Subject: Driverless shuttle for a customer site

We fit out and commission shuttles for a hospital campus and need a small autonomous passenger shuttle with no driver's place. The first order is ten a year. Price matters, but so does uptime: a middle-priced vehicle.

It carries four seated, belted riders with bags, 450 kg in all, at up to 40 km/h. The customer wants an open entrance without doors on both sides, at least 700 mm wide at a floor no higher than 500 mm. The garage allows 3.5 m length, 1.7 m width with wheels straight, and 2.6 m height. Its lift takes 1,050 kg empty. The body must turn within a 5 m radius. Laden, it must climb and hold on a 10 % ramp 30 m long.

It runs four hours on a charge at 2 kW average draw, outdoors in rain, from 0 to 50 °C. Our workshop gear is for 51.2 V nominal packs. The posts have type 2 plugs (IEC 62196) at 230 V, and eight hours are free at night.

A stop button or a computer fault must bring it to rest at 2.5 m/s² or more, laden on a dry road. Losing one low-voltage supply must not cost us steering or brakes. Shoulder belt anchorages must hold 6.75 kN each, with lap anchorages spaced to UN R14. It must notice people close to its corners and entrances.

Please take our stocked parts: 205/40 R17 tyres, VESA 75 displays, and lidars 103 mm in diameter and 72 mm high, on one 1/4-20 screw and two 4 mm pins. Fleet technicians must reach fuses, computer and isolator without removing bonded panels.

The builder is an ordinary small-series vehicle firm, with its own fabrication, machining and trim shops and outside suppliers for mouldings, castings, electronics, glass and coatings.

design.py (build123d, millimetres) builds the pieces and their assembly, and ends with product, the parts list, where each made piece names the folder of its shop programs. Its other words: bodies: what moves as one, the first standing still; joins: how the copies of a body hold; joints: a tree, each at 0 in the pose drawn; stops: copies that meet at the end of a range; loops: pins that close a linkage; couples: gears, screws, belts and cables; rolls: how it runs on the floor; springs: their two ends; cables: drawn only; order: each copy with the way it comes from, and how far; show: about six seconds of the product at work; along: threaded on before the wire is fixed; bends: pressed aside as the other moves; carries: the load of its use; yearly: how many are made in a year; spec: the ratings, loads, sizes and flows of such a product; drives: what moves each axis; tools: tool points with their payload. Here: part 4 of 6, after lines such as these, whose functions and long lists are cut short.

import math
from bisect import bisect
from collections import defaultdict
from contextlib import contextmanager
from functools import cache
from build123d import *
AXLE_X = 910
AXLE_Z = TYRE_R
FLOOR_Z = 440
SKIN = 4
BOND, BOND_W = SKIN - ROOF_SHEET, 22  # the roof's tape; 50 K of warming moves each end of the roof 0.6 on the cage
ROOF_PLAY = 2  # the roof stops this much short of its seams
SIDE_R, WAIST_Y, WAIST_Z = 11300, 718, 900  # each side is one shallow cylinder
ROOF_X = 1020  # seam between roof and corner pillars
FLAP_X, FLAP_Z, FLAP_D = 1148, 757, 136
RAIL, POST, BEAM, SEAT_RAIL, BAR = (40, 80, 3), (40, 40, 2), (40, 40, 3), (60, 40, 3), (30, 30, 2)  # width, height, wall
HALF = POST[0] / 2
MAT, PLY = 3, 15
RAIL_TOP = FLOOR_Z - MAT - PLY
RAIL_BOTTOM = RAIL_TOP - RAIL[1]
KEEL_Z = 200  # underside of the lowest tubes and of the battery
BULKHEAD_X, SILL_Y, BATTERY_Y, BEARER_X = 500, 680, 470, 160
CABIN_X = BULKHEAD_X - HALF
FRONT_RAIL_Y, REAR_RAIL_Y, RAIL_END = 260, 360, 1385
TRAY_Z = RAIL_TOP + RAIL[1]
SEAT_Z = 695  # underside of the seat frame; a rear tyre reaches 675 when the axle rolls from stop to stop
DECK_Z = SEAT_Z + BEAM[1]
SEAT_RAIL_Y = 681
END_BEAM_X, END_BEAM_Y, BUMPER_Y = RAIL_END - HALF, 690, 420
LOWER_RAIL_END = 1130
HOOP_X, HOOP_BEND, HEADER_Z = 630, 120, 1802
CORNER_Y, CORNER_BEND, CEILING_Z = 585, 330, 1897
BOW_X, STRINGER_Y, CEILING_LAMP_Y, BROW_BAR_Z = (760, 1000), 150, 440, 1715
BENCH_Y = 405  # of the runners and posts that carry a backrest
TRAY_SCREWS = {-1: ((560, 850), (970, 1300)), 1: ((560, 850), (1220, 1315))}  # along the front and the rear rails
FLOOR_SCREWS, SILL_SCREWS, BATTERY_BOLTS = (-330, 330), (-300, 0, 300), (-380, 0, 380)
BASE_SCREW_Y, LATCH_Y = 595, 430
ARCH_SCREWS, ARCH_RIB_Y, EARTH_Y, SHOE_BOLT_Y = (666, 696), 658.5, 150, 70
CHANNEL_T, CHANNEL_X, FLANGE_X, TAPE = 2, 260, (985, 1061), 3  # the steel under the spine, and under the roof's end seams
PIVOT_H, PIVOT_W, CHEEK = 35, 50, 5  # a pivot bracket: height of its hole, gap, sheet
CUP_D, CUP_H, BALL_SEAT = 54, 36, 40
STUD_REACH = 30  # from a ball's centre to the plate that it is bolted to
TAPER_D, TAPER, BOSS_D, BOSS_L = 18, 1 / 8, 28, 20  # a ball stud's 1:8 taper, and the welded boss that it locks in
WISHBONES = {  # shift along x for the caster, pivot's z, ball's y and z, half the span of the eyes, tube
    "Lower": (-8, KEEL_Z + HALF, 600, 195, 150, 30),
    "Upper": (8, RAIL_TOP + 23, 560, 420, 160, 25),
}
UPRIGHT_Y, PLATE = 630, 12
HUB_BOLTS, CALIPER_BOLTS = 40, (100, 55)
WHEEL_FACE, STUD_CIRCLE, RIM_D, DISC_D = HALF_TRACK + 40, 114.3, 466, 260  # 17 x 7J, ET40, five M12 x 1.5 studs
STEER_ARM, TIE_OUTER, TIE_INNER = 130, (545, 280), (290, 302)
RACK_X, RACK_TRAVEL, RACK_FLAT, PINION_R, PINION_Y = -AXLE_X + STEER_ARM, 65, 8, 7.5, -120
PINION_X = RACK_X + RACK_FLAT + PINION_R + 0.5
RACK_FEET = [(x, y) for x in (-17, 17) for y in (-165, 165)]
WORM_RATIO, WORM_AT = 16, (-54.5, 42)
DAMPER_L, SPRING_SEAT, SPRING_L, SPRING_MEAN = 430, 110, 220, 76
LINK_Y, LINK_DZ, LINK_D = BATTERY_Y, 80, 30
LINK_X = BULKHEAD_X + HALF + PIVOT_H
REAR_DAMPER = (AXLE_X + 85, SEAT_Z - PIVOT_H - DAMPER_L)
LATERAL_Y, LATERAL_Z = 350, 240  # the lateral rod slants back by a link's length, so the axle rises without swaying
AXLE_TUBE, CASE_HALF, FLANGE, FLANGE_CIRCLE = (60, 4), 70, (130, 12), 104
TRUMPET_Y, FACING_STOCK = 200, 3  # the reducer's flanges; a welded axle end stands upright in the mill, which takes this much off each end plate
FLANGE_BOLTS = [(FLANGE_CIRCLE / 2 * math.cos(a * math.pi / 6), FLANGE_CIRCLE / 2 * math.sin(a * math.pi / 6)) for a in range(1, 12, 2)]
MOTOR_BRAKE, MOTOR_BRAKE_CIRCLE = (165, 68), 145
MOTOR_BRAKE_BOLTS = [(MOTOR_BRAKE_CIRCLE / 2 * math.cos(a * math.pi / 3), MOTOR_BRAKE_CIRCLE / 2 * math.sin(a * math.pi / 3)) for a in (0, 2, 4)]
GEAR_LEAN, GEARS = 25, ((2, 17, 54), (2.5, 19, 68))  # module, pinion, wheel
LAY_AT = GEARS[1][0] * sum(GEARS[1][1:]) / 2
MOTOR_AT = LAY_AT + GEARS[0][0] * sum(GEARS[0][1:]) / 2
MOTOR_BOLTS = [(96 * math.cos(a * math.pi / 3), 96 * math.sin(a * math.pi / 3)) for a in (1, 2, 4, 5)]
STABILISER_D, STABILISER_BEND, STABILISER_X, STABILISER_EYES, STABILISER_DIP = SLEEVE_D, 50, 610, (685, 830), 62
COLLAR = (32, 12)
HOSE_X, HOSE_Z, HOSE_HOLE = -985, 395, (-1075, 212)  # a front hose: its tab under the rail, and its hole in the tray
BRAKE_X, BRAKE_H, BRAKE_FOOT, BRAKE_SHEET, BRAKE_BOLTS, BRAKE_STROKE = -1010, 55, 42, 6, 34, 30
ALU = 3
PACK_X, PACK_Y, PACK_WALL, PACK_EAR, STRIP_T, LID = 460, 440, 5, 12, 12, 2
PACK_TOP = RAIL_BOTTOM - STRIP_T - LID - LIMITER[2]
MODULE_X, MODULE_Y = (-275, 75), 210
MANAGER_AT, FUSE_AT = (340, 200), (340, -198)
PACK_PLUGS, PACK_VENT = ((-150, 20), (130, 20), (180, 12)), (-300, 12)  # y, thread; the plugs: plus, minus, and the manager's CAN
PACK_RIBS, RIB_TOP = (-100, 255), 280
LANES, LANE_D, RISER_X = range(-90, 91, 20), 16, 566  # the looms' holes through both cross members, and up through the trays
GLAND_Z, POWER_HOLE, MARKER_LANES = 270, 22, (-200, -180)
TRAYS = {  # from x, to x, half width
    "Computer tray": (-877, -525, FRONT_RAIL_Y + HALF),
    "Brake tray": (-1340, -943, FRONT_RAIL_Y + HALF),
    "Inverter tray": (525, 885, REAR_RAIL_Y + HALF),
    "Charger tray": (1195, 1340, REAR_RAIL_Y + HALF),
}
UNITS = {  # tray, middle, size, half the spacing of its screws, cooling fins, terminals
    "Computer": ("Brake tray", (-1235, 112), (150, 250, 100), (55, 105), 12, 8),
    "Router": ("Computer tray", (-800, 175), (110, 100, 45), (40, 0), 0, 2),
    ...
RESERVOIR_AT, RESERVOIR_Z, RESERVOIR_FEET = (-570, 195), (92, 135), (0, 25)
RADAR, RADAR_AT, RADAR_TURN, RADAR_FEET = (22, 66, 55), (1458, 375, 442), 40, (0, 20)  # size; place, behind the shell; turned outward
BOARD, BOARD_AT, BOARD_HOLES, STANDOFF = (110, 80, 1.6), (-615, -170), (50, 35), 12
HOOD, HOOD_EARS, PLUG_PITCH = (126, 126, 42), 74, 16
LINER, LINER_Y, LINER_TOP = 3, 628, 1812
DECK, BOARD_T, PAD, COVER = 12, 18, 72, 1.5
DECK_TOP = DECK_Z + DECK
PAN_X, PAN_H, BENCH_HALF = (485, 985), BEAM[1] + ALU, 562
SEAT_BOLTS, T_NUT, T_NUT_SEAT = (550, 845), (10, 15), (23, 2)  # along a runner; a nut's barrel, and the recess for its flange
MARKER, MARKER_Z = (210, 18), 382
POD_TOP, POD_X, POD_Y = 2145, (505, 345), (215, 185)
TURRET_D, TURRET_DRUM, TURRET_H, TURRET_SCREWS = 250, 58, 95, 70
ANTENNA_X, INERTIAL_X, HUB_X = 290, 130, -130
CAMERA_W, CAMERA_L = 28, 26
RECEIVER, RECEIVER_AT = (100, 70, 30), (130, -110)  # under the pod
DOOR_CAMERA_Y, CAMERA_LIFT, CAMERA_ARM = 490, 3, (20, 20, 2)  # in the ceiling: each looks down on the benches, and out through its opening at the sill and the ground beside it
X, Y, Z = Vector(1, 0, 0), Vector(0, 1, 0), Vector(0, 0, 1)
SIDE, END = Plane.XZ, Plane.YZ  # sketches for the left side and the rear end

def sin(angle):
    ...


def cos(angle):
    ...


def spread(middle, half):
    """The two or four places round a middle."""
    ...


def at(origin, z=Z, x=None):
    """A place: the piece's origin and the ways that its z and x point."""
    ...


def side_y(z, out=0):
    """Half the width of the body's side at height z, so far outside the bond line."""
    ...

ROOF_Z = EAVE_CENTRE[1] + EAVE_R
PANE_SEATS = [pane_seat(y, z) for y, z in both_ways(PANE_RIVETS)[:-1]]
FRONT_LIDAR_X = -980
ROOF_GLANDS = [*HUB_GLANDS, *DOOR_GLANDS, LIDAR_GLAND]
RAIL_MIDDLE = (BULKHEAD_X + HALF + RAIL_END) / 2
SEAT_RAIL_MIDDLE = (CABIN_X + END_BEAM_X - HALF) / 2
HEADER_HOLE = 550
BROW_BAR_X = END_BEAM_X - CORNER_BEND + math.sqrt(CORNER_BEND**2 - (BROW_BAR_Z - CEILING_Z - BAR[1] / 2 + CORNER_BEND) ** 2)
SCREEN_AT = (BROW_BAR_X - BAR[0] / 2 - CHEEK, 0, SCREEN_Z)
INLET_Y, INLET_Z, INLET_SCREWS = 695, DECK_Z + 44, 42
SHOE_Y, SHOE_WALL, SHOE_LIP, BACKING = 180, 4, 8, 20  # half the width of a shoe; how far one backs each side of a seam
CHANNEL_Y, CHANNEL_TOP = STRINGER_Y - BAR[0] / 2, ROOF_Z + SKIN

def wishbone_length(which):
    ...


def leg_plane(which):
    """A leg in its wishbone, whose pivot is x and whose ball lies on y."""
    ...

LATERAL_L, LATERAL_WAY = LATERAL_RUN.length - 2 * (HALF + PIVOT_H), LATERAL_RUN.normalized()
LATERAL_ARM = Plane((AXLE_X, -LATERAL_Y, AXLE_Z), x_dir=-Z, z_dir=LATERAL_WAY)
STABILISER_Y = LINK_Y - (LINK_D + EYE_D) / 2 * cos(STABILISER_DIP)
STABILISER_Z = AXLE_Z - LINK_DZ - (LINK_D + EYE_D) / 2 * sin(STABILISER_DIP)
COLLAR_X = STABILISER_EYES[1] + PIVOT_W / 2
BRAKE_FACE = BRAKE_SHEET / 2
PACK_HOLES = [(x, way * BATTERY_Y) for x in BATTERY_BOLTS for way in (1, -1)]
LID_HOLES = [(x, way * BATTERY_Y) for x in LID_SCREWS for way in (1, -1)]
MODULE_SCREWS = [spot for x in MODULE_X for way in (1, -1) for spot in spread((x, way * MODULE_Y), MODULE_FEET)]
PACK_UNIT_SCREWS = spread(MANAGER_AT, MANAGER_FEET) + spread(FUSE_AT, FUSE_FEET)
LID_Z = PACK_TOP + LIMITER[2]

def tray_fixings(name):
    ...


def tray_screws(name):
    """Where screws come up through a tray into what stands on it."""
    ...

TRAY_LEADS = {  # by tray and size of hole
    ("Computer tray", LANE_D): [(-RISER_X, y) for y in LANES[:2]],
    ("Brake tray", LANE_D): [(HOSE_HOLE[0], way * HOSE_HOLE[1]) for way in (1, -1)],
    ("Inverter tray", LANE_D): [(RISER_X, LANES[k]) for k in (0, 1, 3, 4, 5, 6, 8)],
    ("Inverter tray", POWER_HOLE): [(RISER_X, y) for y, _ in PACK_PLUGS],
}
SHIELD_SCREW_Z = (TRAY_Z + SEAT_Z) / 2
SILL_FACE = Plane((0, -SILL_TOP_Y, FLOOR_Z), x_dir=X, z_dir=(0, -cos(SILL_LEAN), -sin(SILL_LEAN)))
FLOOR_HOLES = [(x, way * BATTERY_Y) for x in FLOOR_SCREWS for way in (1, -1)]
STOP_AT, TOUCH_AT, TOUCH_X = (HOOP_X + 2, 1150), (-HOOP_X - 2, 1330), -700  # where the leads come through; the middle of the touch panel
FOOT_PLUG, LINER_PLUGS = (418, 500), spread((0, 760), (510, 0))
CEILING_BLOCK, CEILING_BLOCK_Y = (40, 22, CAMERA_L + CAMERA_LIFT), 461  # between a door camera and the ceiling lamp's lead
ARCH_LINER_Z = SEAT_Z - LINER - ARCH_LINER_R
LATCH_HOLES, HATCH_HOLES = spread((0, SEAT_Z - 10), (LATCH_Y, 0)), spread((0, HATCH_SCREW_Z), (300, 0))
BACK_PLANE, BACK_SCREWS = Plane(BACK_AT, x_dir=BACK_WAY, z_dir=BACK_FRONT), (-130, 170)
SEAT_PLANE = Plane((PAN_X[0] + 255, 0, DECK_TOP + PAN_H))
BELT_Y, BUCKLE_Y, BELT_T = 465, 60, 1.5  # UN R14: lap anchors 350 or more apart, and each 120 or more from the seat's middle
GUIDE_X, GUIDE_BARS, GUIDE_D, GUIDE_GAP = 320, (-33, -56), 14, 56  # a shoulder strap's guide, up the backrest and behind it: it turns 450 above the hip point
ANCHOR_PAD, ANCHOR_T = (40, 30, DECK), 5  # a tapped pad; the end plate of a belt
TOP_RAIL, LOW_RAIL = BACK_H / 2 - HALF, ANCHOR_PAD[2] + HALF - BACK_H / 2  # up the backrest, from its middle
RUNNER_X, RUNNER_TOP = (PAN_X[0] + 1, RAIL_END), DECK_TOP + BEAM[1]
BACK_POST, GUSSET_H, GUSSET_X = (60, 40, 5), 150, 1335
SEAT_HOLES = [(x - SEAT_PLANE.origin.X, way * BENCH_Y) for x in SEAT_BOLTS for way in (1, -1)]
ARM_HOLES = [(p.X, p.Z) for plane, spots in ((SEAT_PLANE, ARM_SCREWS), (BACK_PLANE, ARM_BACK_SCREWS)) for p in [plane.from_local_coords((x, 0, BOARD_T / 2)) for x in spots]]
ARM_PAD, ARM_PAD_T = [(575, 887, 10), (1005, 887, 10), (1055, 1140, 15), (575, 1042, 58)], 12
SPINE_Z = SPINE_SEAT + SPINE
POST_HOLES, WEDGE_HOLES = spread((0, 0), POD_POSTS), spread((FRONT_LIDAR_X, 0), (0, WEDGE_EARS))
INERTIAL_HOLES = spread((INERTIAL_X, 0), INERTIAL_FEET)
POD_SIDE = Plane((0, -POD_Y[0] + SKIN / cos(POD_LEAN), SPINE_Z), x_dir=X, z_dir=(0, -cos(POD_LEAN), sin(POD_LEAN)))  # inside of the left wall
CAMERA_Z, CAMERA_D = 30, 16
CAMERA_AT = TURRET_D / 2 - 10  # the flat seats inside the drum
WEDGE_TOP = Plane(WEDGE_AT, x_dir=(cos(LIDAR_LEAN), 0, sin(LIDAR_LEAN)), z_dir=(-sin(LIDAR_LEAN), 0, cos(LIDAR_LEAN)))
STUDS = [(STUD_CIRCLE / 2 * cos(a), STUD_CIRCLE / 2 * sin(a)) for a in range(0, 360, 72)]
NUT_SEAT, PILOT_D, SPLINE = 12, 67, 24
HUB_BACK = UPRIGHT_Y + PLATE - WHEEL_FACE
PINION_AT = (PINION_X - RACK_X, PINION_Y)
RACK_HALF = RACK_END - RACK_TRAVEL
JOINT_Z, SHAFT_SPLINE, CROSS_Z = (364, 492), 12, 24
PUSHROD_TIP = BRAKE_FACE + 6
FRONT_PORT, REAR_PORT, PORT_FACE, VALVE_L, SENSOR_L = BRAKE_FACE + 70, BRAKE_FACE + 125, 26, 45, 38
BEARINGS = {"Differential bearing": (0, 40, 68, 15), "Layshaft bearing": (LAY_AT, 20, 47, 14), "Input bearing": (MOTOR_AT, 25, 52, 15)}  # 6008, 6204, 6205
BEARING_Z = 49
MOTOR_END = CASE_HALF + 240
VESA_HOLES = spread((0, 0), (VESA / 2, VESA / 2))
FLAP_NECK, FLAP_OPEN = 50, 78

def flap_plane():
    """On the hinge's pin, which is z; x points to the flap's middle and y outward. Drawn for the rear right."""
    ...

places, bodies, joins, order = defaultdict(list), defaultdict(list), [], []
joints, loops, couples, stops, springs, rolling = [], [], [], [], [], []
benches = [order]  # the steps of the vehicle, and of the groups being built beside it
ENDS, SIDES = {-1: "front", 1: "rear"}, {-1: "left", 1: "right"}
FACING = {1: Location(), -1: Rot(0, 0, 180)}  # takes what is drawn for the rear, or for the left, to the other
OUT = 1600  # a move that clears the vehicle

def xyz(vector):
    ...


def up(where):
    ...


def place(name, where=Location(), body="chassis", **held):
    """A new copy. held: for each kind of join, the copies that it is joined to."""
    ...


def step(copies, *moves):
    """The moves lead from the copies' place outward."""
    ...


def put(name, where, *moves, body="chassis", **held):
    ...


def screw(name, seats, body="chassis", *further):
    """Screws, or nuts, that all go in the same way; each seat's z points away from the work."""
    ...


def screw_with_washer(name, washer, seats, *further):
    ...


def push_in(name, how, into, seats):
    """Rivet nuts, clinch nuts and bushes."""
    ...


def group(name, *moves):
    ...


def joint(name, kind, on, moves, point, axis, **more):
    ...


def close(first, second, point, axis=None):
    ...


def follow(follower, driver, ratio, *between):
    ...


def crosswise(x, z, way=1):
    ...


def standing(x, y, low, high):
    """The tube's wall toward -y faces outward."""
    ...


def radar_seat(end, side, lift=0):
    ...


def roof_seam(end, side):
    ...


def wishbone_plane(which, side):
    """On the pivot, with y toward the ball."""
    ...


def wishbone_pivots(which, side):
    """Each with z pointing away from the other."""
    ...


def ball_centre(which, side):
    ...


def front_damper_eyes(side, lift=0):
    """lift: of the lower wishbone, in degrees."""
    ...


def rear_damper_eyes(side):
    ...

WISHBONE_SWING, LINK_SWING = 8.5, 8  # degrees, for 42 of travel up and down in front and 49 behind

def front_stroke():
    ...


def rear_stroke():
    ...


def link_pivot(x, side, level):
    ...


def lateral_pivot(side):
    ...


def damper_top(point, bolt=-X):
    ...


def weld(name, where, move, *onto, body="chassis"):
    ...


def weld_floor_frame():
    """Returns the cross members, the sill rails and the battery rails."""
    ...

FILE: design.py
def weld_end_frame(end, cross, sills):
    """Rails, posts and seat frame of one end. Returns its members by name and side."""
    y, z, x = RAIL_Y[end], SEAT_Z + HALF, end * BULKHEAD_X
    made = defaultdict(dict)
    for side in SIDES:
        made["drop"][side] = weld("Drop post", standing(x, side * (y if end < 0 else LINK_Y), KEEL_Z, RAIL_BOTTOM), Z * -200, cross)
        made["post"][side] = weld("Bulkhead post", standing(x, side * y, RAIL_TOP, SEAT_Z), Z * 200, cross)
        made["door post"][side] = weld("Bulkhead post", standing(x, side * SILL_Y, RAIL_TOP, SEAT_Z), Z * 200, sills[side])
        made["rail"][side] = weld(f"{ENDS[end].title()} rail", FACING[end] * Pos(RAIL_MIDDLE, end * side * y, RAIL_TOP + RAIL[1] / 2), X * end * 200, made["post"][side])
        made["seat post"][side] = weld("Seat post", standing(end * END_BEAM_X, side * y, TRAY_Z, SEAT_Z), Z * 200, made["rail"][side])
        made["damper post"][side] = weld("Damper post", standing(DAMPER_BEAM_X[end], side * y, TRAY_Z, SEAT_Z), Z * 200, made["rail"][side])
    made["bumper"] = weld("Bumper beam", crosswise(end * (RAIL_END + HALF), RAIL_TOP + RAIL[1] / 2), X * end * 200, *made["rail"].values())
    made["seat beam"] = beam = weld("Seat beam", crosswise(x, z, -end), Z * 200, *made["post"].values())
    made["end beam"] = weld("End beam", crosswise(end * END_BEAM_X, z), Z * 200, *made["seat post"].values())
    for side in SIDES:
        made["seat rail"][side] = weld("Seat rail", at((end * SEAT_RAIL_MIDDLE, side * SEAT_RAIL_Y, z), -Z, X * end), Z * 200, beam, made["end beam"], made["door post"][side])
    made["damper beam"] = weld("Damper beam", crosswise(DAMPER_BEAM_X[end], z), Z * 200, *made["seat rail"].values(), *made["damper post"].values())
    for side in SIDES:
        weld("Anchor pad", at((end * END_BEAM_X, side * BENCH_Y, DECK_Z), Z, Y), Z * 200, made["end beam"])
        weld("Radar plate", radar_seat(end, side, -ALU / 2) * Rot(90 - 90 * end * side, 0, 0), X * end * 200, made["bumper"])
        ribs = [at((end * AXLE_X, side * ARCH_RIB_Y, ARCH_LINER_Z), Y * -way, X * way) for way in (1, -1)]
        made["ribs"][side] = [weld("Arch rib", rib, Y * side * 200, made["seat rail"][side], *[cross] * (Plane(rib).x_dir.X * end < 0)) for rib in ribs]
    return made


def weld_front_mounts(front):
    z = KEEL_Z + HALF
    lower = {}
    for side in SIDES:
        lower[side] = weld("Lower rail", Pos(-(LOWER_RAIL_END + BULKHEAD_X + HALF) / 2, side * FRONT_RAIL_Y, z), Z * -200, front["drop"][side])
        weld("Lower post", standing(HALF - LOWER_RAIL_END, side * FRONT_RAIL_Y, z + HALF, RAIL_TOP), Y * side * 500, lower[side], front["rail"][side])
        for which, rail in (("Lower", lower[side]), ("Upper", front["rail"][side])):
            for pivot in wishbone_pivots(which, side):
                weld("Pivot bracket", pivot, Y * side * 500, rail)
        weld("Pivot bracket", damper_top(front_damper_eyes(side)[1]), Z * -600, front["damper beam"])
        seat = at((HOSE_X, side * FRONT_RAIL_Y, HOSE_Z), Y * side, X * -side)
        push_in(f"Tray bush {LANE_D}", "snap", weld("Hose tab", seat, Y * side * 500, front["rail"][side]), [seat])
    for x in LOWER_TIES:
        weld("Lower tie", crosswise(x, z), Z * -200, *lower.values())
    weld("Rack plate", Pos(RACK_X, 0, z + HALF), Y * OUT + Z * 16, *lower.values())
    bracket = weld("Inlet bracket", INLET, Z * 200, front["seat rail"][-1])
    push_in("Clinch nut", "press", bracket, [INLET * at((x, 0, 0), -Z) for x in (-INLET_SCREWS, INLET_SCREWS)])


def weld_rear_mounts(rear, cross):
    for side in SIDES:
        for level, onto in ((1, cross), (-1, rear["drop"][side])):
            weld("Pivot bracket", link_pivot(LINK_X, side, level), X * OUT, onto)
        weld("Pivot bracket", damper_top(rear_damper_eyes(side)[1], Y), Z * -600, rear["damper beam"])
    post = weld("Drop post", at((BULKHEAD_X, LATERAL_Y, (KEEL_Z + RAIL_BOTTOM) / 2), LATERAL_WAY, Z), Z * -200, cross)
    weld("Pivot bracket", lateral_pivot(1), Z * -300, post)


def weld_cage(frames):
    """Returns the members that panels are bonded to."""
    cage, z = defaultdict(list), CEILING_Z + BAR[1] / 2
    lean = math.degrees(math.asin((HEADER_Z - WAIST_Z) / SIDE_R))
    for end in ENDS:
        cage["hoops"].append(weld("Door hoop", Pos(end * HOOP_X, 0, 0), Z * 200, *frames[end]["seat rail"].values()))
    for side in SIDES:
        centre = (0, side * side_y(HEADER_Z, -SKIN - HALF), HEADER_Z)
        cage[side].append(weld("Header", at(centre, (0, side * cos(lean), sin(lean)), X * side), Y * side * 200, *cage["hoops"]))
        cage["roof", side].append(weld("Roof stringer", Pos(0, side * STRINGER_Y, ROOF_Z - BAR[1] / 2), Z * 200, *cage["hoops"]))
        middle = (0, side * (STRINGER_Y + DOOR_CAMERA_Y + BAR[0]) / 2, CEILING_Z + CAMERA_L + CAMERA_ARM[1] / 2 + CAMERA_LIFT)
        cage["camera", side] = weld("Camera arm", at(middle, Z, Y), Z * 200, *cage["roof", side])
    for end, hoop in zip(ENDS, cage["hoops"]):
        posts = [weld("Corner post", FACING[end] * Pos(0, side * CORNER_Y, 0), Vector(end, 0, 1) * 200, hoop, frames[end]["end beam"]) for side in SIDES]
        cage["bows"] += [weld("Roof bow", crosswise(end * x, z), Z * 200, *posts) for x in BOW_X]
        brow_bar = weld("Roof bow", crosswise(end * BROW_BAR_X, BROW_BAR_Z), X * end * 200, *posts)
        channel = weld("End channel", FACING[-end], Z * 200, hoop, *cage["bows"][-2:])
        cage["brow", end], cage["channel", end] = brow_bar, channel
        for side in SIDES:
            cage["post", end, side] = posts[end * side > 0]
            cage["flange", end, side] = weld("Roof flange", roof_seam(end, side), Vector(0, side, 1) * 200, channel)
    cage["channel", 0] = weld("Sensor channel", Location(), Z * 200, *cage["roof", -1], *cage["roof", 1])
    weld("Screen arm", at(SCREEN_AT, -X, -Y), X * -100, brow_bar)
    return cage


RAIL_Y = {-1: FRONT_RAIL_Y, 1: REAR_RAIL_Y}
DAMPER_BEAM_X = {-1: -AXLE_X, 1: REAR_DAMPER[0]}
LOWER_TIES = (HALF - LOWER_RAIL_END, -690)
INLET = at((-FLAP_X, -INLET_Y, INLET_Z), -Y, X)


# ---------------------------------------------------------------- running gear
def line_eye(pivot, eye, link):
    for half in (pivot, pivot * Rot(180, 0, 0)):
        put("Bush", half, up(half) * 30, body=link, press=[eye])


def bush(pivot, eye, link, mount):
    line_eye(pivot, eye, link)
    put("Bush sleeve", pivot, up(pivot) * 70, body=mount)


def bolt_pivot(pivot, body="chassis"):
    reach = PIVOT_W / 2 + CHEEK
    screw("Pivot bolt", [pivot * Pos(0, 0, reach)], body)
    screw("Lock nut M12", [pivot * Rot(180, 0, 0) * Pos(0, 0, reach)], body)


def wheel_frame(end, side):
    return at((end * AXLE_X, side * WHEEL_FACE, AXLE_Z), Y * side, X * end)


def upright_frame(end, side):
    return at((end * AXLE_X, side * (UPRIGHT_Y + PLATE / 2), AXLE_Z), Y * -end, X * end)


def wheel_name(end, side):
    return f"{ENDS[end]} {SIDES[side]} wheel"


def fit_hub(end, side, carrier):
    """Hub unit, disc and caliper on an upright."""
    frame, wheel = wheel_frame(end, side), wheel_name(end, side)
    behind = lambda spots: [frame * at((x, y, HUB_BACK - PLATE), -Z) for x, y in spots]
    step([place("Hub carrier", frame, carrier), place("Hub", frame, wheel)], Y * side * 150)
    screw("Bolt M12x25, nylon patch", behind(spread((0, 0), (HUB_BOLTS, HUB_BOLTS))), carrier)
    put("Brake disc", frame, Y * side * 150, body=wheel)
    put(f"{ENDS[end].title()} caliper", frame, X * end * 200, body=carrier)
    screw("Bolt M10x25, nylon patch", behind(spread((CALIPER_BOLTS[0], 0), (0, CALIPER_BOLTS[1]))), carrier)
    joint(wheel, "hinge", carrier, wheel, frame.position, Y)


def build_wishbone(which, side, knuckle, boss):
    """Welded, bushed and with its ball joint; returns the name of its body."""
    body, plane = f"{SIDES[side]} {which.lower()} wishbone", wishbone_plane(which, side)
    frame, stud = plane.location, 1 if which == "Lower" else -1
    cup_at = frame * Pos(0, wishbone_length(which), 0)
    with group(body, Z * -stud * 500):
        cup, legs = put("Ball cup", cup_at, body=body), []
        for turn in (0, 180):
            where = frame * Rot(0, turn, 0) * leg_plane(which).location
            legs.append(weld(f"{which} leg", where, Plane(where).x_dir * -100, cup, body=body))
        eyes = [weld("Eye", pivot, plane.y_dir * -100, leg, body=body) for pivot, leg in zip(wishbone_pivots(which, side), legs[::-side])]
        if which == "Lower":
            perch = weld("Damper perch", frame * Pos(0, 0, WISHBONES[which][5] / 2), plane.z_dir * 100, *legs, body=body)
            weld("Pivot bracket", at(front_damper_eyes(side)[0], -X, plane.z_dir), plane.z_dir * 100, perch, body=body)
        for pivot, eye in zip(wishbone_pivots(which, side), eyes):
            bush(pivot, eye, body, "chassis")
        socket = place("Ball socket", cup_at * Rot(90 - 90 * stud, 0, 0), body, press=[cup])
        step([socket, place("Ball stud", at(ball_centre(which, side), Z * stud), knuckle, press=[boss])], plane.z_dir * -stud * 120)
        put("Circlip", places["Ball socket"][-1] * Pos(0, 0, CUP_H / 2), plane.z_dir * stud * 60, body=body)
    nut_stud(ball_centre(which, side), stud, knuckle)
    return body


def nut_stud(ball, way, body):
    screw("Stud nut", [at(ball + Z * way * (STUD_REACH + BOSS_L), Z * way)], body)


def build_damper(end, side, eyes, link, axis, strokes, *moves):
    """A damper with its spring and bushes, from the link's eye up to the frame's."""
    name, (low, high) = f"{ENDS[end]} {SIDES[side]} damper", eyes
    frame = at(low, high - low, axis)
    way, seat = up(frame), frame * Pos(0, 0, SPRING_SEAT)
    top = seat * Pos(0, 0, SPRING_L)
    with group(name, *moves):
        parts = (("damper", name), ("damper rod", name + " rod"), ("bump stop", name + " rod"))
        tube, piston, _ = step([place(f"{ENDS[end].title()} {part}", frame, body) for part, body in parts])
        spring = put(f"{ENDS[end].title()} spring", seat, way * 320, body=name)
        put("Spring collar", top, way * 120, body=name + " rod")
        bush(at(low, axis), tube, name, link)
        bush(at(high, axis), piston, name + " rod", "chassis")
    joint(name + " eye", "hinge", link, name, low, axis)
    joint(name, "slide", name, name + " rod", low, way, range=[round(-strokes[0], 2), round(strokes[1], 2)])
    close(name + " rod", "chassis", high, axis)
    stops.extend({"joint": name, "at": limit, "between": [tube, piston]} for limit in joints[-1]["range"])
    springs.append({"copy": spring, "from": [name, xyz(seat.position)], "to": [name + " rod", xyz(top.position)]})


def fit_rack():
    centre = Pos(RACK_X, 0, TIE_INNER[1])
    housing, rack, pinion = step([place("Rack housing", centre), place("Rack", centre, "rack"), place("Pinion", centre * Pos(*PINION_AT), "steering shaft")], Y * -OUT)
    screw("Bolt M8x20, nylon patch", [at((RACK_X + x, y, KEEL_Z + BEAM[1]), -Z) for x, y in RACK_FEET])
    for side in SIDES:
        seat = at((RACK_X, side * (RACK_HALF - 14), TIE_INNER[1]), Y * side)
        with group(f"{SIDES[side]} bellows", Y * side * 700):
            bellows = put("Bellows", seat, press=[housing])
            put("Bellows clip", seat, Y * -side * 40, clamp=[bellows])
    put("Universal joint", Pos(PINION_X, PINION_Y, sum(JOINT_Z) / 2), Z * 400, body="steering shaft", clamp=[pinion])
    turn = round(math.degrees(RACK_TRAVEL / PINION_R), 1)
    joint("steering", "hinge", "chassis", "steering shaft", (PINION_X, PINION_Y, TRAY_Z), Z, range=[-turn, turn])
    joint("rack", "slide", "chassis", "rack", centre.position, Y, range=[-RACK_TRAVEL, RACK_TRAVEL])
    follow("rack", "steering", -RACK_TRAVEL / turn, rack, pinion)
    return housing


def fit_front_corner(side, housing):
    hand = SIDES[side]
    knuckle, tie = f"{hand} knuckle", f"{hand} tie rod"
    inner, outer = (Vector(RACK_X, side * y, z) for y, z in (TIE_INNER, TIE_OUTER))
    with group(f"front {hand} corner", Y * side * 700):
        upright, bosses = put("Upright", upright_frame(-1, side), body=knuckle), []
        for name, ball, way in (("Lower lug", ball_centre("Lower", side), 1), ("Upper lug", ball_centre("Upper", side), -1), ("Steering arm", outer, 1)):
            root = (-AXLE_X if ball is outer else ball.X, side * UPRIGHT_Y, ball.Z + way * (STUD_REACH + PLATE / 2))
            plate = weld(name, at(root, Z * -side), Y * -side * 100, upright, body=knuckle)
            bosses.append(weld("Taper boss", at(ball + Z * way * STUD_REACH, Z * way), Z * way * 25, plate, body=knuckle))
        fit_hub(-1, side, knuckle)
        ends = [place("Tie rod", at(inner, outer - inner, Z), tie), place("Inner ball", at(inner, Y * -side), "rack"), place("Tie rod stud", Pos(outer), knuckle, press=bosses[2:])]
        step(ends, Z * -300)
        nut_stud(outer, 1, knuckle)
        lower = build_wishbone("Lower", side, knuckle, bosses[0])
        eyes = front_damper_eyes(side)
        build_damper(-1, side, eyes, lower, X, front_stroke(), (eyes[1] - eyes[0]).normalized() * 300)
        bolt_pivot(at(eyes[0], -X), lower)
        upper = build_wishbone("Upper", side, knuckle, bosses[1])
    for pivot in [*wishbone_pivots("Lower", side), *wishbone_pivots("Upper", side), damper_top(eyes[1])]:
        bolt_pivot(pivot)
    joint(f"front {hand} suspension", "hinge", "chassis", lower, wishbone_plane("Lower", side).origin, X * side, range=[-WISHBONE_SWING, WISHBONE_SWING])
    joint(upper, "hinge", "chassis", upper, wishbone_plane("Upper", side).origin, X * side)
    joint(knuckle, "ball", lower, knuckle, ball_centre("Lower", side), ball_centre("Upper", side) - ball_centre("Lower", side))
    joint(tie, "ball", "rack", tie, inner, outer - inner)
    close(upper, knuckle, ball_centre("Upper", side))
    close(tie, knuckle, outer)
    stops.append({"joint": "rack", "at": -side * RACK_TRAVEL, "between": [ends[1], housing]})


AXLE = "rear axle"
CASE = at((AXLE_X, 0, AXLE_Z), Y, (cos(GEAR_LEAN), 0, sin(GEAR_LEAN)))
MOTOR = CASE * Pos(MOTOR_AT, 0, 0)


def build_transaxle():
    """The bought reducer with its differential, and the motor on it."""
    gears = [place("Differential", CASE, "differential"), place("Layshaft", CASE * Pos(LAY_AT, 0, 0), "layshaft"), place("Input pinion", MOTOR, "rotor")]
    bearings = [place(name, CASE * Pos(x, 0, z), AXLE) for name, (x, _, _, width) in BEARINGS.items() for z in (BEARING_Z, -BEARING_Z - width)]
    side_gears = [place("Side gear", at(CASE.position, Y * side), wheel_name(1, side)) for side in SIDES]
    step([place("Gear case", CASE, AXLE), place("Gear cover", CASE, AXLE), *gears, *bearings, *side_gears])
    motor = [place("Motor housing", MOTOR, AXLE), place("Motor stator", MOTOR, AXLE), place("Motor rotor", MOTOR, "rotor")]
    step(motor + [place("Motor bearing", MOTOR * Pos(0, 0, z), AXLE) for z in (CASE_HALF + 5, MOTOR_END - 36)], Y * 200)
    for x, y in MOTOR_BOLTS:
        screw("Bolt M8x25, nylon patch", [MOTOR * Pos(x, y, CASE_HALF + 12)], AXLE, (MOTOR * Pos(x, y)).position - MOTOR.position)
    brake = MOTOR * at((0, 0, -CASE_HALF), -Z)
    step([place("Motor brake", brake, AXLE), place("Friction disc", brake, "rotor")], Y * -200)
    screw("Bolt M8x80, nylon patch", [brake * Pos(x, y, MOTOR_BRAKE[1]) for x, y in MOTOR_BRAKE_BOLTS], AXLE)
    for name, x in (("differential", 0), ("layshaft", LAY_AT), ("rotor", MOTOR_AT)):
        joint(name, "hinge", AXLE, name, (CASE * Pos(x, 0, 0)).position, Y)
    for side, gear in zip(SIDES, side_gears):
        follow(wheel_name(1, side), "differential", 1, gear, gears[0])
    follow("layshaft", "differential", -GEARS[1][2] / GEARS[1][1], gears[1], gears[0])
    follow("rotor", "layshaft", -GEARS[0][2] / GEARS[0][1], gears[2], gears[1])


def build_axle_end(side):
    out, centre = Y * side, CASE.position
    with group(f"{SIDES[side]} axle tube", out * 400):
        tube = put("Axle tube", at(centre, Z, out), body=AXLE)
        weld("Axle flange", at(centre + out * TRUMPET_Y, -out, X), out * -100, tube, body=AXLE)
        for way in (-1, 1):
            weld("Link plate", at(centre + out * (LINK_Y + way * (PIVOT_W + CHEEK) / 2), -Y), out * 300, tube, body=AXLE)
        weld("Upright", upright_frame(1, side), out * 100, tube, body=AXLE)
        if side < 0:
            arm = weld("Lateral arm", LATERAL_ARM.location, Z * -100, tube, body=AXLE)
            weld("Pivot bracket", lateral_pivot(side), Z * -100, arm, body=AXLE)
    for way in (1, -1):
        seats = [at(centre + Vector(x, side * (TRUMPET_Y + FLANGE[1]), z), out) for x, z in FLANGE_BOLTS if way * z > 0]
        screw("Flange bolt 10.9, nylon patch", seats, AXLE, Z * way * 300)
    put("Half shaft", at(centre, out), out * 720, body=wheel_name(1, side))
    fit_hub(1, side, AXLE)
    screw("Hub nut", [wheel_frame(1, side)], wheel_name(1, side))


def build_link(name, body, near, far, move, side_eyes=()):
    """A tube between two bushed eyes; near is the pivot on the frame."""
    along = (far.position - near.position).normalized()
    with group(f"{body} {len(places[name]) + 1}", move):
        tube = put(name, at(near.position, up(near), along), body=body)
        for pivot, way, mount in ((near, -1, "chassis"), (far, 1, AXLE)):
            bush(pivot, weld("Eye", pivot, along * way * 60, tube, body=body), body, mount)
        for seat in side_eyes:
            line_eye(seat, weld("Eye", seat, Z * -60, tube, body=body), body)


def fit_rear_axle():
    links = {(side, level): f"{SIDES[side]} upper link" if level > 0 else "lower links" for side in SIDES for level in (-1, 1)}
    with group(AXLE, X * 40, Z * -700):
        build_transaxle()
        for side in SIDES:
            build_axle_end(side)
        for (side, level), body in links.items():
            eyes = [at((x, side * STABILISER_Y, STABILISER_Z), X) for x in STABILISER_EYES if level < 0]
            build_link("Trailing link", body, link_pivot(LINK_X, side, level), link_pivot(AXLE_X, side, level), X * -200, eyes)
            bolt_pivot(link_pivot(AXLE_X, side, level) * Rot(180, 0, 0), AXLE)
    for side, level in links:
        bolt_pivot(link_pivot(LINK_X, side, level))
    build_link("Lateral rod", "lateral rod", lateral_pivot(1), lateral_pivot(-1), Z * -400)
    bolt_pivot(lateral_pivot(1))
    bolt_pivot(lateral_pivot(-1), AXLE)
    put("Stabiliser bar", Location(), X * -230, Z * -200, body="lower links")
    for side in SIDES:
        seat = at((COLLAR_X, side * STABILISER_Y, STABILISER_Z), X, -Z)
        put("Shaft collar", seat, X * 16, Z * -100, body="lower links")
        screw("Set screw, nylon patch", [seat * at((STABILISER_D / 2 + 8, 0, COLLAR[1] / 2), X)], "lower links")
    joint("rear suspension", "hinge", "chassis", "lower links", link_pivot(LINK_X, -1, -1).position, -Y, range=[-LINK_SWING, LINK_SWING], holds_by=["Rear spring-1", "Spring collar-3"])
    joint(AXLE, "hinge", "lower links", AXLE, link_pivot(AXLE_X, -1, -1).position, Y)
    joint("lateral rod", "ball", "chassis", "lateral rod", lateral_pivot(1).position, LATERAL_WAY)
    close("lateral rod", AXLE, lateral_pivot(-1).position)
    for side in SIDES:
        joint(links[side, 1], "hinge", "chassis", links[side, 1], link_pivot(LINK_X, side, 1).position, -Y)
        close(links[side, 1], AXLE, link_pivot(AXLE_X, side, 1).position, Y)
        low, high = rear_damper_eyes(side)
        build_damper(1, side, (low, high), AXLE, Y, rear_stroke(), X * 700)
        bolt_pivot(at(low, Y * -side), AXLE)
        bolt_pivot(at(high, Y * side))


def fit_wheel(end, side):
    frame, wheel, out = wheel_frame(end, side), wheel_name(end, side), Y * side
    with group(wheel, out * 400):
        rim = put("Wheel", frame, body=wheel)
        rolling.append([wheel, put("Tyre", frame, out * 300, body=wheel, press=[rim])])
    screw("Wheel nut", [frame * Pos(x, y, NUT_SEAT) for x, y in STUDS], wheel)
    put("Wheel cap", frame, out * 60, body=wheel, snap=[rim])


# ---------------------------------------------------------------- battery and trays
TRAY_TOP = TRAY_Z + ALU


def fit_battery():
    floor = KEEL_Z + ALU
    with group("battery", Z * -400):
        case = put("Battery tray", Location())
        walls = [weld(f"Battery {ENDS[end]} wall", END.offset(end * (PACK_X - PACK_WALL / 2) - PACK_WALL / 2).location, X * end * 200, case) for end in ENDS]
        for x in PACK_RIBS:
            weld("Battery rib", END.offset(x - PACK_WALL / 2).location, Z * 200, case)
        for x in MODULE_X:
            for side in SIDES:
                put("Battery module", Pos(x, side * MODULE_Y, floor), Z * 200)
        screw_with_washer("Bolt M8x20, nylon patch", "Sealing washer M8", [at((x, y, KEEL_Z), -Z) for x, y in MODULE_SCREWS])
        for name, spot in (("Battery manager", MANAGER_AT), ("Pack fuse", FUSE_AT)):
            put(name, Pos(*spot, floor), Z * 200)
        screw_with_washer("Bolt M6x12, nylon patch", "Sealing washer M6", [at((x, y, KEEL_Z), -Z) for x, y in PACK_UNIT_SCREWS])
        for y, d in PACK_PLUGS:
            put(f"Pack plug M{d}", at((PACK_X, y, GLAND_Z), X), X * 40)
        put("Pack vent", at((PACK_X, PACK_VENT[0], GLAND_Z), X), X * 40)
        put("Battery gasket", Pos(0, 0, PACK_TOP), Z * 100, glue=[case, *walls])
        push_in("Clinch nut", "press", case, [at((x, y, PACK_TOP - ALU), -Z) for x, y in LID_HOLES])
        step([place("Washer M10", Pos(x, y, PACK_TOP)) for x, y in PACK_HOLES + LID_HOLES], Z * 50)
        with group("battery lid", Z * 100):
            put("Lid liner", Pos(0, 0, LID_Z), Z * -50, glue=[put("Battery lid", Location())])
        screw("Button screw, nylon patch", [Pos(x, y, LID_Z + LID) for x, y in LID_HOLES])
    screw_with_washer("Bolt M10x20, nylon patch", "Washer M10", [at((x, y, PACK_TOP - ALU), -Z) for x, y in PACK_HOLES])


def fit_steering_unit():
    frame = Pos(PINION_X, PINION_Y, TRAY_TOP)
    rotor, wheel = place("Steering rotor", frame, "steering rotor"), place("Worm wheel", frame, "steering shaft")
    step([place("Steering housing", frame), place("Steering stator", frame), rotor, wheel], Z * 200)
    joint("steering rotor", "hinge", "chassis", "steering rotor", (frame * Pos(WORM_AT[0], 0, WORM_AT[1])).position, Y)
    follow("steering rotor", "steering", WORM_RATIO, rotor, wheel)


def fit_body_controller(plate):
    spots, top = spread(BOARD_AT, BOARD_HOLES), TRAY_Z + STANDOFF
    step([place("Standoff", Pos(x, y, TRAY_Z), press=[plate]) for x, y in spots], Z * -40)
    push_in("Clinch nut", "press", plate, [at((x, y, TRAY_Z), -Z) for x, y in spread(BOARD_AT, (HOOD_EARS, 0))])
    put("Body controller", Pos(*BOARD_AT, top), Z * 150)
    screw("Board screw, nylon patch", [Pos(x, y, top + BOARD[2]) for x, y in spots])
    with group("hood", Z * 150):
        hood = put("Controller hood", Pos(*BOARD_AT, TRAY_TOP))
        step([place("Lead seal", Pos(x, y, TRAY_TOP), glue=[hood]) for x, y in spread(BOARD_AT, (0, HOOD[1] / 2 - 1))], Z * -40)
    screw_with_washer("Panel screw, nylon patch", "Wide washer", [Pos(x, y, TRAY_TOP + 4) for x, y in spread(BOARD_AT, (HOOD_EARS, 0))])


BRAKE = at((BRAKE_X, 0, TRAY_TOP + BRAKE_H), Y, -X)


def fit_brake_unit():
    put("Brake bracket", Pos(BRAKE_X, 0, TRAY_TOP), Z * 200)
    case, pushrod = step([place("Brake actuator", BRAKE), place("Pushrod", BRAKE, "pushrod")], Y * -200)
    piston = place("Master piston", BRAKE * Pos(0, 0, PUSHROD_TIP), "pushrod")
    step([place("Master cylinder", BRAKE), piston], Y * 200)
    put("Proportioning valve", BRAKE * at((PORT_FACE, 0, REAR_PORT), X), X * -40)
    screw("Pressure sensor", [BRAKE * at((-PORT_FACE, 0, z), -X) for z in (FRONT_PORT, REAR_PORT)])
    for name, way in (("Bolt M6x35", -1), ("Lock nut M6", 1)):
        screw(name, [BRAKE * at((x, 0, way * (BRAKE_FACE + 9)), Z * way) for x in (-BRAKE_BOLTS, BRAKE_BOLTS)])
    joint("brake", "slide", "chassis", "pushrod", BRAKE.position, Y, range=[0, BRAKE_STROKE])
    stops.extend({"joint": "brake", "at": limit, "between": [pushrod, case]} for limit in (0, BRAKE_STROKE))


def line_the_holes(cross, sills, rails, cage):
    """Where cables pass through the frame's tubes."""
    z = RAIL_TOP - RAIL[1] / 2
    for end in ENDS:
        push_in("Cable bush", "snap", cross[end], [at((end * (BULKHEAD_X + HALF), y, z), X * end) for y in [*LANES, *MARKER_LANES * (end < 0)]])
    for side, header in zip(SIDES, places["Header"]):
        for tube, y in ((rails[side], BATTERY_Y), (sills[side], SILL_Y)):
            push_in("Cable bush", "snap", tube, [at((0, side * (y + HALF), z), Y * side)])
        push_in("Cable bush", "snap", cage[side][0], [header * at((x, -HALF, 0), -Y) for x in (-HEADER_HOLE, HEADER_HOLE)])


def shield_seat(x, end, side, out=0):
    return at((x, side * (RAIL_Y[end] + HALF + out), SHIELD_SCREW_Z), Y * side)


def earth_seat(end, side):
    return Pos(end * (RAIL_END + HALF), side * EARTH_Y, TRAY_Z)


def shoe_seats(end, lift=0):
    return [Pos(end * (RAIL_END + HALF), side * SHOE_BOLT_Y, TRAY_Z + lift) for side in SIDES]

def set_rivet_nuts(frames, sills, rails):
    nuts = lambda tube, seats, thread=6: push_in(f"Rivet nut M{thread}", "crimp", tube, seats)
    for side in SIDES:
        nuts(sills[side], [Pos(x, side * SILL_Y, RAIL_TOP) for x in SILL_SCREWS])
        nuts(rails[side], [Pos(x, side * BATTERY_Y, RAIL_TOP) for x in FLOOR_SCREWS])
    for end, made in frames.items():
        for side in SIDES:
            nuts(made["rail"][side], [Pos(end * x, side * RAIL_Y[end], TRAY_Z) for pair in TRAY_SCREWS[end] for x in pair])
            nuts(made["seat rail"][side], [at((end * AXLE_X, side * y, SEAT_Z), -Z) for y in ARCH_SCREWS])
            nuts(made["seat post"][side], [shield_seat(end * END_BEAM_X, end, side)])
        nuts(made["seat beam"], [at((end * CABIN_X, side * BASE_SCREW_Y, SEAT_Z + HALF), X * -end) for side in SIDES])
        nuts(made["bumper"], [earth_seat(end, side) for side in SIDES] + shoe_seats(end))
        for beam, x in (("seat beam", end * BULKHEAD_X), ("damper beam", DAMPER_BEAM_X[end])):
            nuts(made[beam], [Pos(x, side * BENCH_Y, DECK_Z) for side in SIDES], 8)


EARTHS = {"Fuse box": (-1, 1), "Backup fuse box": (-1, -1), "Charger": (1, -1), "Converter": (1, 1)}  # end and side of each one's own stud, on bare metal


def fit_shields(frames):
    for end, made in frames.items():
        for side in SIDES:
            where = at((0, side * (RAIL_Y[end] + HALF + LINER / 2), 0), Y * -end, X * end)
            wall = put(f"{ENDS[end].title()} shield", where, Y * side * 2, X * end * OUT, glue=[made[post][side] for post in ("post", "damper post")])
            put("Panel cleat", shield_seat(DAMPER_BEAM_X[end] - end * 8, end, side, LINER), Y * side * 2, X * end * OUT, glue=[wall])
            put(f"{ENDS[end].title()} service panel", where, X * end * OUT)
            screw_with_washer("Panel screw, nylon patch", "Wide washer", [shield_seat(end * END_BEAM_X, end, side, LINER)])
    seats = [earth_seat(*corner) for corner in EARTHS.values()]
    screw("Earth lug", seats)
    screw("Bolt M6x16, nylon patch", [seat * Pos(0, 0, 2) for seat in seats])


def post_top(name, k):
    _, (x, y), (length, width, height), _, _, count = UNITS[name]
    return x + (k - (count - 1) / 2) * (length - 10) / count, y + 11 - width / 2, TRAY_TOP + height - 4


def fit_tray(name):
    with group(name.lower(), Z * 400):
        plate = put(name, Pos(0, 0, TRAY_Z))
        if name == "Computer tray":
            fit_body_controller(plate)
            fit_steering_unit()
            put("Brake reservoir", Pos(*RESERVOIR_AT, TRAY_TOP), Z * 200)
        if name == "Brake tray":
            fit_brake_unit()
        for unit, (on, middle, *_) in UNITS.items():
            if on == name:
                copy = put(unit, Pos(*middle, TRAY_TOP), Z * 200)
                if unit == "Auxiliary battery":
                    put("Terminal fuse", Pos(post_top(unit, 1)), Z * 50, clamp=[copy])
        screw("Bolt M6x12, nylon patch", [at((x, y, TRAY_Z), -Z) for x, y in tray_screws(name)])
        for (on, hole), spots in TRAY_LEADS.items():
            if on == name:
                push_in(f"Tray bush {hole}", "snap", plate, [Pos(x, y, TRAY_TOP) for x, y in spots])
    screw("Bolt M6x16, nylon patch", [Pos(x, y, TRAY_TOP) for x, y in tray_fixings(name)])


# ---------------------------------------------------------------- cabin
def through_the_door(end, lift):
    return Z * lift, X * -end * 880, Y * -OUT


def fit_seat_base(end):
    facing = lambda x, y=0, z=0: at((end * x, y, z), X * -end, Y * -end)
    with group(f"{ENDS[end]} seat base", X * -end * 300, Y * -OUT):
        base = put("Seat base", facing(CABIN_X))
        push_in("Clinch nut", "press", base, [at((end * CABIN_X, y, z), X * end) for y, z in LATCH_HOLES + HATCH_HOLES])
    screw("Panel screw, nylon patch", [facing(CABIN_X - ALU, side * BASE_SCREW_Y, SEAT_Z + HALF) for side in SIDES])
    put("Hatch", facing(CABIN_X - ALU), X * -end * 300, Y * -OUT)
    for name, spots in (("Button screw, nylon patch", HATCH_HOLES), ("Hatch latch", LATCH_HOLES)):
        screw(name, [facing(CABIN_X - ALU - LID, y, z) for y, z in spots])


def fit_floor():
    floor = put("Floor", Pos(0, 0, RAIL_TOP), Y * -OUT)
    screw("Floor screw", [Pos(x, y, RAIL_TOP + PLY) for x, y in FLOOR_HOLES])
    put("Floor mat", Pos(0, 0, RAIL_TOP + PLY), Z * 5, Y * -OUT, glue=[floor])
    for side in SIDES:
        turn = FACING[-side]
        face = turn * SILL_FACE.location
        sill = put("Sill", turn, Y * side * 200)
        screw("Sill screw", [Pos(x, side * SILL_Y, FLOOR_Z) for x in SILL_SCREWS])
        put("Skirt", face, Y * side * 100, glue=[sill])
        put("Marker lamp", face * Pos(0, MARKER_Z - FLOOR_Z), Y * side * 100, glue=[sill])


def fit_bench(end):
    turn = FACING[end]
    seat, back = turn * SEAT_PLANE.location, turn * BACK_PLANE.location
    deck = put("Deck", turn * Pos(0, 0, DECK_Z), *through_the_door(end, 5))
    under_rail = lambda y, out=0: back * at((LOW_RAIL - HALF - out, y, -HALF), -X, Y)
    behind_rail = lambda y, out=0: back * at((LOW_RAIL, y, -2 * HALF - out), -Z, Y)
    with group(f"{ENDS[end]} bench frame", *through_the_door(end, 5)):
        posts, rails = [], []
        for side in SIDES:
            y, across = side * BENCH_Y, Plane(back).y_dir * side
            post = put("Bench post", back * at((0, y, -BACK_POST[0] / 2), -Y, X), across * 100, weld=rails)
            runner = weld("Bench runner", turn * Pos(0, y, DECK_TOP + HALF), Z * -100, post)
            weld("Crush tube", turn * at((END_BEAM_X, y, DECK_TOP + BEAM[2]), X, Z), X * end * 60, runner)
            weld("Bench gusset", turn * SIDE.offset(-y).location, X * end * 300, post, runner)
            rails = rails or [weld("Belt rail", back * at((x, 0, -HALF), Z, Y), up(back) * 100, post) for x in (TOP_RAIL, LOW_RAIL)]
            posts.append(post)
        for side, post in zip(SIDES, posts):
            y, across = side * BELT_Y, Plane(back).y_dir * side
            upper, lower = (weld("Anchor stub", back * at((x, y, -HALF), Z, Y), across * 100, post) for x in (TOP_RAIL, LOW_RAIL))
            for pad_at, onto in ((under_rail(y), lower), (behind_rail(y), lower), (under_rail(side * BUCKLE_Y), rails[1])):
                weld("Anchor pad", pad_at, up(pad_at) * 30, onto)
            cheeks = [weld("Guide cheek", back * SIDE.offset(way * (GUIDE_GAP + CHEEK) / 2 - y).location, up(back) * -100, upper) for way in (1, -1)]
            for z in GUIDE_BARS:
                weld("Guide bar", back * at((GUIDE_X, y, z), Z, Y), across * 100, *cheeks)
    spots = [(x, side * BENCH_Y) for x in (end * BULKHEAD_X, DAMPER_BEAM_X[end]) for side in SIDES]
    step([place("Bench screw, nylon patch", Pos(x, y, DECK_TOP + BEAM[2])) for x, y in spots], Z * 80)
    screw("Runner bolt 10.9, nylon patch", [Pos(end * END_BEAM_X, side * BENCH_Y, RUNNER_TOP) for side in SIDES])
    reels = step([place("Retractor", back * Pos(0, side * BELT_Y, 0)) for side in SIDES], up(back) * -100)
    screw("Anchor bolt 10.9, nylon patch", [behind_rail(side * BELT_Y, ANCHOR_PAD[2] + ANCHOR_T) for side in SIDES])
    with group(f"{ENDS[end]} bench", X * -end * 60, Z * 5, X * -end * 820, Y * -OUT):
        pan = put("Seat pan", turn)
        boards = put("Seat board", seat, Z * 100, glue=[pan]), put("Back board", back, up(back) * -100)
        push_in("Tee nut", "press", boards[0], [seat * Pos(x, y, BOARD_T - T_NUT_SEAT[1]) for x, y in SEAT_HOLES])
        for name, frame, board in zip(("Seat", "Back"), (seat, back), boards):
            with group(f"{ENDS[end]} {name.lower()} cushion", Plane(frame).x_dir * (-600 if name == "Seat" else 600)):
                foam = put(f"{name} foam", frame * Pos(0, 0, BOARD_T), glue=[board])
                put(f"{name} cover", frame * Pos(0, 0, BOARD_T), up(frame) * 120, glue=[foam])
        for side in SIDES:
            put("Buckle", back * Pos(0, side * BUCKLE_Y, 0), Plane(back).y_dir * side * 600)
        for side in SIDES:
            arm = put("Armrest", turn * SIDE.offset(-side * (BENCH_HALF + BOARD_T / 2)).location, Y * end * side * 100)
            put("Arm pad", turn * SIDE.offset(-side * (BENCH_HALF - ARM_PAD_T / 2)).location, Y * end * -side * 100, glue=[arm])
            screw("Armrest screw", [turn * at((x, side * (BENCH_HALF + BOARD_T), z), Y * side) for x, z in ARM_HOLES])
    for side in SIDES:  # from the wheel bays
        screw_with_washer("Bolt M8x70, nylon patch", "Wide washer M8", [at((end * x, side * BENCH_Y, DECK_Z), -Z) for x in SEAT_BOLTS], Z * -100, Y * side * 500)
    step([place("Short tapping screw", back * at((x, side * BENCH_Y, -BACK_POST[2]), -Z)) for x in BACK_SCREWS for side in SIDES], up(back) * -90)
    for side, reel in zip(SIDES, reels):
        benches[-1].append({"put": [place("Seat belt", back * Pos(0, side * BELT_Y, 0), linked=[reel])], "in_place": "wound"})
    screw("Anchor bolt 10.9, nylon patch", [under_rail(side * y, ANCHOR_PAD[2] + ANCHOR_T) for y in (BELT_Y, BUCKLE_Y) for side in SIDES])
    put("Back shell", back, up(back) * -400, glue=posts)
    put("Parcel shelf", turn, Z * 2, X * end * 400, glue=[deck])


def fit_liners(cage):
    """Returns the jambs of each side."""
    jambs, blocks = {}, []
    for side in SIDES:
        turn = FACING[-side]
        cove = put("Cove", turn, Vector(0, -side * 70, -30), X * 2 * OUT, glue=cage["bows"])
        inside = lambda x, z: turn * at((x, -LINER_Y, z), Y, -X)
        with group(f"{SIDES[side]} liner", X * 2 * OUT):
            liner = put(f"{SIDES[side].title()} liner", turn * SIDE.offset(LINER_Y + LINER / 2).location, glue=[cove])
            push_in("Trim plug", "snap", liner, [inside(*spot) for spot in LINER_PLUGS])
        feet = [put("Foot liner", at((0, side * (LINER_Y + LINER / 2), 0), Y * -end, X * end), Y * side * 200) for end in (-side, side)]
        for way, foot in zip((1, -1), feet):
            push_in("Trim plug", "snap", foot, [inside(way * FOOT_PLUG[0], FOOT_PLUG[1])])
        jambs[side] = [put(name, FACING[hand * side], Y * side * 200, glue=[liner, foot]) for name, hand, foot in zip(("Jamb A", "Jamb B"), (-1, 1), feet)]
        step([place("Stop box", inside(*STOP_AT), glue=[liner]), place("Stop button", inside(*STOP_AT))], Y * -side * 100, X * side * STOP_AT[0])
        if side < 0:
            put("Touch panel", inside(TOUCH_X, TOUCH_AT[1]), Y * 100, X * -TOUCH_X, glue=[liner])
        put("Camera", at((0, side * DOOR_CAMERA_Y, CEILING_Z + CAMERA_LIFT), -Z), Z * -250, Y * side * 500, glue=[cage["camera", side]])
        blocks.append(put("Ceiling block", Pos(0, side * CEILING_BLOCK_Y, CEILING_Z), Z * -250, Y * side * 500, glue=[cage["camera", side]]))
    headliner = put("Headliner", Pos(0, 0, CEILING_Z), Z * -10, X * 2 * OUT, glue=cage["bows"] + blocks)
    for side in SIDES:
        put("Ceiling lamp", at((0, side * CEILING_LAMP_Y, CEILING_Z - LINER), -Z), Z * -20, X * 2 * OUT, glue=[headliner])
    screen = at(SCREEN_AT, -X, -Y)
    put("Screen", screen, X * -100)
    screw("Screen screw, nylon patch", [screen * at((x, y, -CHEEK), -Z) for x, y in VESA_HOLES])
    return jambs


# ---------------------------------------------------------------- body
def handed(end, side):
    """Which twin serves a corner."""
    return "A" if end != side else "B"


def fit_end(end, shoes):
    """Shell, valance, windscreen frame and lamps go on as one."""
    turn, inward = FACING[end], X * -end
    with group(f"{ENDS[end]} end", X * end * 700):
        shell = put("Nose shell" if end < 0 else "Tail shell", turn, glue=[shoes["bumper"], *shoes[-1], *shoes[1]])
        put(f"{ENDS[end].title()} valance", turn, inward * 500, glue=[shell])
        frame = put("End frame", turn, inward * 500, glue=[shell, shoes["brow"]])
        if end > 0:
            put("Tail lamp", turn, X * 100, glue=[shell])
        for hand in "AB" * (end < 0):
            lens = place(f"Headlamp lens {hand}", turn, glue=[shell])
            step([lens, place(f"Headlamp bowl {hand}", turn, glue=[lens])], X * -250)
            lamp = place(f"Small lamp {hand}", turn, glue=[shell])
            step([lamp, place(f"Small lamp lens {hand}", turn, glue=[lamp])], X * -250)
    return shell, frame


def fit_flap(fender):
    turn, pin = FACING[-1], FACING[-1] * flap_plane().location
    foot, neck = step([place("Hinge foot", turn, glue=[fender]), place("Hinge neck", turn, "flap")], Y * 150)
    put("Charge flap", turn, Y * -100, body="flap", glue=[neck])
    joint("flap", "hinge", "chassis", "flap", pin.position, up(pin), range=[0, FLAP_OPEN], holds_by=[foot, neck])


def fit_shoes(end, frame, cage):
    """They locate an end of the body, and carry it. Returns them by place."""
    turn = FACING[end]
    shoes = {"bumper": put("Bumper shoe", turn, X * end * 200), "brow": put("Brow shoe", turn, X * end * 200, glue=[cage["brow", end]])}
    screw_with_washer("Bolt M6x20, nylon patch", "Wide washer", shoe_seats(end, SHOE_LIP))
    for side in SIDES:
        shoes[side] = [put(f"{name} shoe {handed(end, side)}", turn, Y * side * 200, glue=[onto]) for name, onto in (("Seam", frame["seat rail"][side]), ("Corner", cage["post", end, side]))]
        radar = radar_seat(end, side) * Rot(0, 0, end * side * RADAR_TURN)
        put("Radar", radar, X * end * 200)
        screw("Bolt M6x12, nylon patch", [radar * at((x, y, -ALU), -Z) for x, y in spread((0, 0), RADAR_FEET)])
    return shoes


def fit_body(frames, cage, jambs):
    """Returns what the spine is bonded to."""
    tapes = {}
    for end in ENDS:
        for side in SIDES:
            put(f"Arch liner {handed(end, side)}", FACING[end], Y * side * 400, glue=frames[end]["ribs"][side])
            tapes[end, side] = put("Roof tape", roof_seam(end, side), Vector(0, side, 1) * 200, glue=[cage["flange", end, side]])
            screw_with_washer("Panel screw, nylon patch", "Wide washer", [at((end * AXLE_X, side * y, SEAT_Z - LINER - 0.1), -Z) for y in ARCH_SCREWS])
    put("Charge inlet", INLET * Pos(0, 0, CHEEK), Y * -150)
    screw("Panel screw, nylon patch", [INLET * Pos(x, 0, CHEEK + 5) for x in (-INLET_SCREWS, INLET_SCREWS)])
    sides = {side: put("Side frame", FACING[-side], Y * side * 200, glue=cage["hoops"] + cage[side] + jambs[side]) for side in SIDES}
    roof = []
    for side in SIDES:
        turn, away = FACING[-side], Vector(0, side, 1) * 200
        bed = [put("Hoop tape", turn, Z * 200, glue=cage["hoops"] + cage["roof", side]), put("Eave tape", turn, Y * side * 200, glue=[sides[side]])]
        bed += [put("Roof end tape", Pos(end * (ROOF_X - ROOF_PLAY - BOND_W / 2), 0, 0) * turn, away, glue=[tapes[end, side]]) for end in ENDS]
        roof.append(put("Roof half", turn, away, glue=bed))
    for end in ENDS:
        shoes = fit_shoes(end, frames[end], cage)
        turn, (shell, frame) = FACING[end], fit_end(end, shoes)
        for side in SIDES:
            hand, out = handed(end, side), Y * side * 400
            lap, ring = (put(f"{name} tape {hand}", turn, out, glue=[sides[side]]) for name in ("Lap", "Window"))
            if end < 0 and side < 0:
                with group("charge fender", out):
                    fit_flap(put("Charge fender", turn, glue=[lap, shell, *shoes[side]]))
            else:
                put(f"Fender {hand}", turn, out, glue=[lap, shell, *shoes[side]])
            pillar = put(f"Corner pillar {hand}", turn, out, glue=[lap, frame, shoes[side][1], tapes[end, side]])
            put(f"Side window {hand}", turn, out, glue=[ring])
            put(f"Light strip {hand}", turn, X * end * 300, glue=[pillar])
        put("Windscreen", turn, X * end * 300, glue=[frame])
        for seat in PANE_SEATS:
            push_in("Pane rivet", "snap", frame, [turn * seat])
        roof.append(put("Brow pane", turn, Vector(end, 0, 1) * 300, glue=[frame, tapes[end, -1], tapes[end, 1]]))
    return roof + [cage["channel", k] for k in (-1, 0, 1)]


def fit_lidar(seat):
    step([place("Lidar", seat), place("Lidar window", seat)], up(seat) * 100)
    screw("Lidar screw", [seat * at((0, 0, -5), -Z)])


def fit_sensor_seats(cage):
    """On the steel, while it can be reached from below; the spine is lowered over them."""
    push_in("Rivet nut M6", "crimp", cage["channel", -1], [Pos(x, y, CHANNEL_TOP) for x, y in WEDGE_HOLES])
    step([place("Pod post", at((x, y, CHANNEL_TOP), X, Z)) for x, y in POST_HOLES], Z * 50)
    put("Inertial unit", Pos(INERTIAL_X, 0, CHANNEL_TOP), Z * 100)
    screw("Bolt M6x12, nylon patch", [at((x, y, CHANNEL_TOP - CHANNEL_T), -Z) for x, y in POST_HOLES + INERTIAL_HOLES], "chassis", Z * -400, Y * -OUT)


def fit_roof_sensors(roof):
    tape = put("Spine tape", Location(), Z * 300, glue=roof)
    step([place("Washer M10", Pos(x, y, CHANNEL_TOP)) for x, y in WEDGE_HOLES], Z * 50)  # as thick as the tape, so that the wedge's bolts clamp metal
    with group("spine", Z * 300):
        spine = put("Roof spine", Location(), glue=[tape])
        screw("Gland M12", [Pos(x, y, SPINE_Z) for x, y in ROOF_GLANDS])
    for name, x, y in (("Antenna", -ANTENNA_X, 0), ("Antenna", ANTENNA_X, 0), ("Sensor hub", HUB_X, 0), ("GNSS receiver", *RECEIVER_AT)):
        put(name, Pos(x, y, SPINE_Z), Z * 100, glue=[spine])
    top = Pos(0, 0, POD_TOP)
    with group("pod", Z * 300):
        housing = put("Camera housing", top)
        fit_lidar(top * Pos(0, 0, TURRET_H))
        for k in range(4):
            seat = top * Rot(0, 0, 90 * k) * at((CAMERA_AT, 0, CAMERA_Z), X)
            put("Camera", seat, up(seat) * -20, Z * -100, glue=[housing])
        pod = put("Roof pod", Location(), Z * -300)
        put("Pod plate", Pos(0, 0, POD_TOP - SKIN), Z * -300)
        screw("Short tapping screw", [at((x, y, POD_TOP - SKIN - ALU), -Z) for x, y in spread((0, 0), (TURRET_SCREWS, TURRET_SCREWS))])
        for side in SIDES:
            put("Pod inset", FACING[-side] * POD_SIDE.location, Y * -side * 60, Z * -300, glue=[pod])
    screw_with_washer("Bolt M6x20, nylon patch", "Wide washer", [Pos(x, y, POD_TOP) for x, y in POST_HOLES])
    foot = Pos(FRONT_LIDAR_X, 0, SPINE_Z)
    with group("front lidar", Z * 200):
        put("Lidar wedge", foot)
        fit_lidar(foot * WEDGE_TOP.location)
    screw_with_washer("Bolt M6x20, nylon patch", "Wide washer", [Pos(x, y, SPINE_Z + 4) for x, y in WEDGE_HOLES])


def lay_out():
    cross, sills, rails = weld_floor_frame()
    frames = {end: weld_end_frame(end, cross[end], sills) for end in ENDS}
    weld_front_mounts(frames[-1])
    weld_rear_mounts(frames[1], cross[1])
    cage = weld_cage(frames)
    line_the_holes(cross, sills, rails, cage)
    set_rivet_nuts(frames, sills, rails)
    fit_shields(frames)
    housing = fit_rack()
    for side in SIDES:
        fit_front_corner(side, housing)
    fit_rear_axle()
    fit_battery()
    for name in TRAYS:
        fit_tray(name)
    for end in ENDS:
        fit_seat_base(end)
    fit_floor()
    for end in ENDS:
        fit_bench(end)
    fit_sensor_seats(cage)
    fit_roof_sensors(fit_body(frames, cage, fit_liners(cage)))
    for end in ENDS:
        for side in SIDES:
            fit_wheel(end, side)


lay_out()


# ---------------------------------------------------------------- cables and pipes
cables = []
ORANGE, LOOM, EARTH = "orange plastic", "black rubber", "green plastic"
